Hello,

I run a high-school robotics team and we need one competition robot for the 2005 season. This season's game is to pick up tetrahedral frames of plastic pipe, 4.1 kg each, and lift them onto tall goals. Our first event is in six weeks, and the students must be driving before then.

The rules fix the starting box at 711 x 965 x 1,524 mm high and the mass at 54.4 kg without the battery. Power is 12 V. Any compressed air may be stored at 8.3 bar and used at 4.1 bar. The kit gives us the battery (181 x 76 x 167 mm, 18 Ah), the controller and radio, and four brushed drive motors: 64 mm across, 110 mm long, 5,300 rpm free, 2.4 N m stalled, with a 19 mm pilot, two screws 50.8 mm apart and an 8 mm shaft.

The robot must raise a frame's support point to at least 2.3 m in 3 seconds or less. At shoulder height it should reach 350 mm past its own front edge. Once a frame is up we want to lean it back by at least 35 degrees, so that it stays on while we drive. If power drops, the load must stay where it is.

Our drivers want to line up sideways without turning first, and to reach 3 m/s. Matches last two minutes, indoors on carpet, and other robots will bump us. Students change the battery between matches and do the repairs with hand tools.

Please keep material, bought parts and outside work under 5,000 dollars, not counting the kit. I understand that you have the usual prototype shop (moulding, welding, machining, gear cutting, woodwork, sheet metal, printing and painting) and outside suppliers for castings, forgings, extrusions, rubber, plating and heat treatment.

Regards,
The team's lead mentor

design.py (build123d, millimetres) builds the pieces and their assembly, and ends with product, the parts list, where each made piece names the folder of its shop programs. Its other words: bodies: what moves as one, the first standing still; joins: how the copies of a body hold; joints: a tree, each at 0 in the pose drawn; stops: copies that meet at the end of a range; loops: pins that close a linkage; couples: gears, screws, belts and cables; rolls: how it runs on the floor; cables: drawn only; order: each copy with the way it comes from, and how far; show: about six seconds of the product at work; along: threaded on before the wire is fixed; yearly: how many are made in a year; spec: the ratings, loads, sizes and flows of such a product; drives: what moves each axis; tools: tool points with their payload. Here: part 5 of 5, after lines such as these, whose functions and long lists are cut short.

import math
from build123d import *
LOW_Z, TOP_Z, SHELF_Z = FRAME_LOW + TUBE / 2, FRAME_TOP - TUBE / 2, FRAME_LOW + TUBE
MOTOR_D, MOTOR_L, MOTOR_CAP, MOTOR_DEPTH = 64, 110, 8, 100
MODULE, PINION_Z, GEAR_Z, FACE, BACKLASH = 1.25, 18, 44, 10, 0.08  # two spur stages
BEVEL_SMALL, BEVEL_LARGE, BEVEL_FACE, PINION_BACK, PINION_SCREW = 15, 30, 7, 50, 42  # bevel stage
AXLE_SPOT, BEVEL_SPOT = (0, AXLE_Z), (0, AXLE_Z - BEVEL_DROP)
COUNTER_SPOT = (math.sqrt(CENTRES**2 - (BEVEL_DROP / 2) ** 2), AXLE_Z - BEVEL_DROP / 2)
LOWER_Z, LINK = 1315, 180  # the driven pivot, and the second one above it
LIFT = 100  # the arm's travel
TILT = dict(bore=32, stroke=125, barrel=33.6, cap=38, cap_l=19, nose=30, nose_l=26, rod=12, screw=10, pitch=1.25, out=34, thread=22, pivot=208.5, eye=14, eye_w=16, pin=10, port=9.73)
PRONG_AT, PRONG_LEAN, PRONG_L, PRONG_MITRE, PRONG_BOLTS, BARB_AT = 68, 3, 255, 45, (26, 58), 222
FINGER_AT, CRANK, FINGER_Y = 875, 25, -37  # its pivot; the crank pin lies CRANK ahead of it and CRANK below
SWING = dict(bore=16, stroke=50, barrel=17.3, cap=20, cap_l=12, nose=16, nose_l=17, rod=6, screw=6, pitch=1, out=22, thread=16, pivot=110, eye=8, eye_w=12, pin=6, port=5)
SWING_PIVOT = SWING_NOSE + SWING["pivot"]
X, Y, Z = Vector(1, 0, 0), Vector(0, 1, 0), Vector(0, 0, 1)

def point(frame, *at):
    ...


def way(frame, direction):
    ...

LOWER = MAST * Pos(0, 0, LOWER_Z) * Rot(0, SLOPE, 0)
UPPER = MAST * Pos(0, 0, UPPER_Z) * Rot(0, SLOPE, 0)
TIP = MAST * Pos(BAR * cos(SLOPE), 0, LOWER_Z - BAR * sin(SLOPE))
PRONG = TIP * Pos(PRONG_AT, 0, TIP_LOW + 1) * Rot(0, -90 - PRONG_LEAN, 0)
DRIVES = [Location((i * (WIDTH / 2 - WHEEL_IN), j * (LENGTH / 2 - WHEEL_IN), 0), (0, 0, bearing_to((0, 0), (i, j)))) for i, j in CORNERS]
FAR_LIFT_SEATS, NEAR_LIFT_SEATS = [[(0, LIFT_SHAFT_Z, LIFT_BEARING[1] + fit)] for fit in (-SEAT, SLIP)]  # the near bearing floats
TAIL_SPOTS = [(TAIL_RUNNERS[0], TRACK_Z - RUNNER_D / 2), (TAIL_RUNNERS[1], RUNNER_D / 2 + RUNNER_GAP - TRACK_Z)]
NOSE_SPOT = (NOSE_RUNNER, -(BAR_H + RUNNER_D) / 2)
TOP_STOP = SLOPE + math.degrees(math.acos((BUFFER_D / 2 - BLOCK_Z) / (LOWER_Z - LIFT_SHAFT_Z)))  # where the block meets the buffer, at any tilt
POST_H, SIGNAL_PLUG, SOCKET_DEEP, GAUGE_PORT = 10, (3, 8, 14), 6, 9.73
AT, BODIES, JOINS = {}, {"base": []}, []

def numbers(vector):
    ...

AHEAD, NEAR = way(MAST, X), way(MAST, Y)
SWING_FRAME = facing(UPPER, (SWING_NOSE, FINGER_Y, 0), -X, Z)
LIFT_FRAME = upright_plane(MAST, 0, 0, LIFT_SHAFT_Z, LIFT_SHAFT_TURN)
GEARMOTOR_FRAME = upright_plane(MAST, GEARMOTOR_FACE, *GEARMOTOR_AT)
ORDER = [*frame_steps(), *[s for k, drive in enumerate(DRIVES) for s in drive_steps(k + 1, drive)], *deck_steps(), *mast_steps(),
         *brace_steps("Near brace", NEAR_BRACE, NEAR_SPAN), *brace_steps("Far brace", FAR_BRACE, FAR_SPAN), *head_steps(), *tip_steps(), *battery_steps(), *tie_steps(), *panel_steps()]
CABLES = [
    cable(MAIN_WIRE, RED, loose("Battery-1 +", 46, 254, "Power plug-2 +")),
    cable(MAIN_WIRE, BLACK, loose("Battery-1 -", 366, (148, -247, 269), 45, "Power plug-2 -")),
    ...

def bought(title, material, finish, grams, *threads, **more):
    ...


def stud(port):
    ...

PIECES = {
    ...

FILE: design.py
    "Gauge": bought("pressure gauge 50, 0 to 10 bar, back entry G1/8", "steel and brass", "white paint", 75, stud(GAUGE_PORT)),
    "Vent valve": bought("hand vent valve G1/8", "brass", "brass", 45, stud(GAUGE_PORT)),
    "Pressure switch": bought("pressure switch G1/8, opens at 8.3 bar, 5 V, two-core lead", "brass", "brass", 70, stud(GAUGE_PORT)),
}


def joint(name, on, moves, at, axis, kind="hinge", **more):
    return {"name": name, "type": kind, "on": on, "moves": moves, "at": numbers(at), "axis": numbers(axis), **more}


def wheel_joints(k, drive):
    shafts = [joint(f"{name} {k}", "base", f"{name} {k}", point(drive, 0, *spot), way(drive, -X)) for name, spot in (("wheel", AXLE_SPOT), ("countershaft", COUNTER_SPOT), ("bevel shaft", BEVEL_SPOT))]
    return [*shafts, joint(f"rotor {k}", "base", f"rotor {k}", point(drive, -MOTOR_DEPTH, 0, SHELF_Z), Z)]


def wheel_couples(k):
    return [{"follows": f"{follows} {k}", "drive": f"{drive} {k}", "ratio": ratio, "between": [f"{small}-{k}", f"{large}-{k}"]} for follows, drive, ratio, small, large in (
        ("countershaft", "wheel", -GEAR_Z / PINION_Z, "Countershaft", "Axle gear"), ("bevel shaft", "countershaft", -GEAR_Z / PINION_Z, "Bevel shaft", "Counter gear"),
        ("rotor", "bevel shaft", BEVEL_LARGE / BEVEL_SMALL, "Bevel pinion", "Bevel gear"))]


UNITS = range(1, len(DRIVES) + 1)

product = {
    "name": "Competition robot with lifting mast",
    "yearly": 1,
    "pieces": PIECES,
    "bodies": BODIES,
    "joins": JOINS,
    "joints": [
        joint("shoulder", "base", "sleeve", LOWER.position, -NEAR, range=[0, LIFT]),
        # The controller fires the tilt only above this height. Lower down, the spacer in the tip's ears limits the stroke and pushes the bar home.
        joint("tilt", "sleeve", "lower bar", LOWER.position, way(LOWER, X), "slide", range=[0, TILT["stroke"]], after={"shoulder": 70}),
        joint("tip", "lower bar", "tip", TIP.position, NEAR),
        *[joint(f"tail roller {k}", "lower bar", f"tail roller {k}", point(LOWER, x, 0, z), NEAR) for k, (x, z) in enumerate(TAIL_SPOTS, 1)],
        joint("nose roller", "sleeve", "nose roller", point(LOWER, NOSE_SPOT[0], 0, NOSE_SPOT[1]), NEAR),
        joint("upper shoulder", "base", "upper bar", UPPER.position, -NEAR),
        joint("finger", "upper bar", "finger", point(UPPER, FINGER_AT, FINGER_Y, CRANK), NEAR),
        joint("swing pivot", "upper bar", "swing barrel", point(UPPER, SWING_PIVOT, FINGER_Y, 0), NEAR),
        joint("finger stroke", "swing barrel", "swing rod", SWING_FRAME.position, way(SWING_FRAME, Z), "slide", range=[0, SWING["stroke"]]),
        joint("lift shaft", "base", "lift shaft", LIFT_FRAME.position, -NEAR),
        joint("gear motor", "base", "gear motor shaft", GEARMOTOR_FRAME.position, -NEAR),
        *[j for k, drive in zip(UNITS, DRIVES) for j in wheel_joints(k, drive)],
    ],
    "stops": [{"joint": "shoulder", "at": round(TOP_STOP, 1), "between": ["Stop block-1", "Stop sleeve-1"]}],
    "loops": [
        {"between": ["upper bar", "tip"], "at": numbers(point(TIP, 0, 0, LINK)), "axis": numbers(NEAR)},
        {"between": ["swing rod", "finger"], "at": numbers(point(UPPER, FINGER_AT + CRANK, FINGER_Y, 0)), "axis": numbers(NEAR)},
    ],
    "couples": [
        {"follows": "lift shaft", "drive": "shoulder", "between": ["Sprocket 15-1", "Arm sprocket-1"], "belt": "Arm chain-1"},
        {"follows": "gear motor", "drive": "lift shaft", "between": ["Sprocket 12-1", "Sprocket 36-1"], "belt": "Motor chain-1"},
        {"follows": "nose roller", "drive": "tilt", "between": ["Nose roller-1", "Lower bar-1"], "friction": True},
        {"follows": "tail roller 1", "drive": "tilt", "between": ["Tail roller-1", "Guide strip-1"], "friction": True},
        *[c for k in UNITS for c in wheel_couples(k)],
    ],
    "drives": [
        # 28 N m stalled, through 12:1 of chain at 94 %, give the peak; the rating draws 27 A, and the speed is the mean of a loaded lift.
        # There is no brake: the self-locking worm holds the arm without power
        {"joint": "shoulder", "by": ["Gear motor case-1", "Gear motor shaft-1"], "rated": 135, "peak": 315, "speed": 40, "brake": True},
        # The loaded tilt asks about 100 N, and its rollers' friction 60 N more. The exhaust throttles set both cylinders' speeds.
        {"joint": "tilt", "by": ["Tilt barrel-1", "Tilt rod-1"], "rated": 280, "peak": 330, "speed": 150},
        {"joint": "finger stroke", "by": ["Swing barrel-1", "Swing rod-1"], "rated": 70, "peak": 82, "speed": 100},
        # 12:1 at 87 %; the rating draws 37 A, and the speed is that without load.
        # With the arm above level the controller ramps the wheels at 0.2 g, as the raised and loaded robot tips at 0.34 g.
        *[{"joint": f"wheel {k}", "by": [f"Motor case-{k}", f"Motor shaft-{k}"], "rated": 7, "peak": 25, "speed": 2640} for k in UNITS],
    ],
    "tools": [{"on": "Prong-1", "at": numbers(point(PRONG, PRONG_BOLTS[1], 0, 0)), "payload_kg": 4.1}],
    "rolls": {"along": numbers(way(DRIVES[3], X)), "wheels": [[f"wheel {k}", f"Wheel rollers-{k}"] for k in (1, 3)]},
    # Supply rails
    #   12 V main: battery, 18 Ah -> 50 A connector -> 120 A main breaker, whose button stops everything -> breaker panel; 13 mm2 cable.
    #     On this cable the connector bears 120 A. All ratings are for a match of two minutes, not for steady running.
    #     Every return goes to the earth block and from there to the battery; the frame is isolated.
    #   12 V, 5 x 40 A, 5 mm2: breakers "drive 1" to "drive 4" and "lift" -> speed controllers 1 to 5. Each fan runs off its controller's input.
    #   12 V, 3 x 20 A, 2 mm2 or more: robot controller (1.5 A), relay module 1, and relay module 2, from whose terminals module 3 is fed.
    #   12 V, 10 A: charging plug -> fuse -> the battery's side of the main breaker. It charges with the robot off, and can't feed past the stop button.
    #   7.2 V, 0.4 Ah: backup pack -> the robot controller's backup terminals.
    #   5 V, 0.1 A and 9 V, 0.2 A: from the robot controller to the sensors and the radio, in their signal leads.
    #   Air, 8.3 bar: compressor -> tank -> regulator; 4.1 bar: regulator -> both valves; white 6 mm tube.
    # Loads and inputs
    #   Wheel motors 4, 3, 2, 1: speed controllers 1, 2, 3, 4, a red and a black 5 mm2 wire each; 37 A rated, 133 A for the moment of a stall.
    #   Gear motor: speed controller 5 on the top rung, fed up the far upright; 27 A rated. Its worm holds the arm, so there is no brake.
    #   Compressor, 10 A: relay module 1. Valves 1 (tilt) and 2 (finger): one output of relay module 2 each to switch them out,
    #     and one of relay module 3 each to switch them home; both coils return to the earth block.
    #   Cylinders: two green 4 mm tubes each, up the near upright and round the back of the shoulder; they vent through the valves' throttles.
    #     Port B is live once a valve is switched home, and feeds the rod side of its cylinder. Without power each valve stays as last switched.
    #   Speed controllers and relay modules: the controller's PWM and relay ports, white three-core leads. All go off when the radio link drops.
    #   Potentiometer ("angle"), reed switches ("low", "high"): black leads up the far upright. Pressure switch and radio: black leads across the deck.
    "cables": CABLES,
    "order": ORDER,
    "show": [
        {"move": {"roll": 400, "shoulder": 30, "tilt": 0, "finger stroke": 0}, "seconds": 1.2},
        {"move": {"shoulder": 90, "tilt": 0, "finger stroke": SWING["stroke"]}, "seconds": 1.6},
        {"move": {"shoulder": 90, "tilt": TILT["stroke"], "finger stroke": SWING["stroke"]}, "seconds": 0.9},
        {"move": {"roll": 0, "shoulder": 90, "tilt": 0, "finger stroke": 0}, "seconds": 1},
        {"move": {"shoulder": 0, "tilt": 0, "finger stroke": 0}, "seconds": 2.3},
    ],
    "spec": {"grams": 56000, "size": [965, 711, 1524], "volts": 12},
}
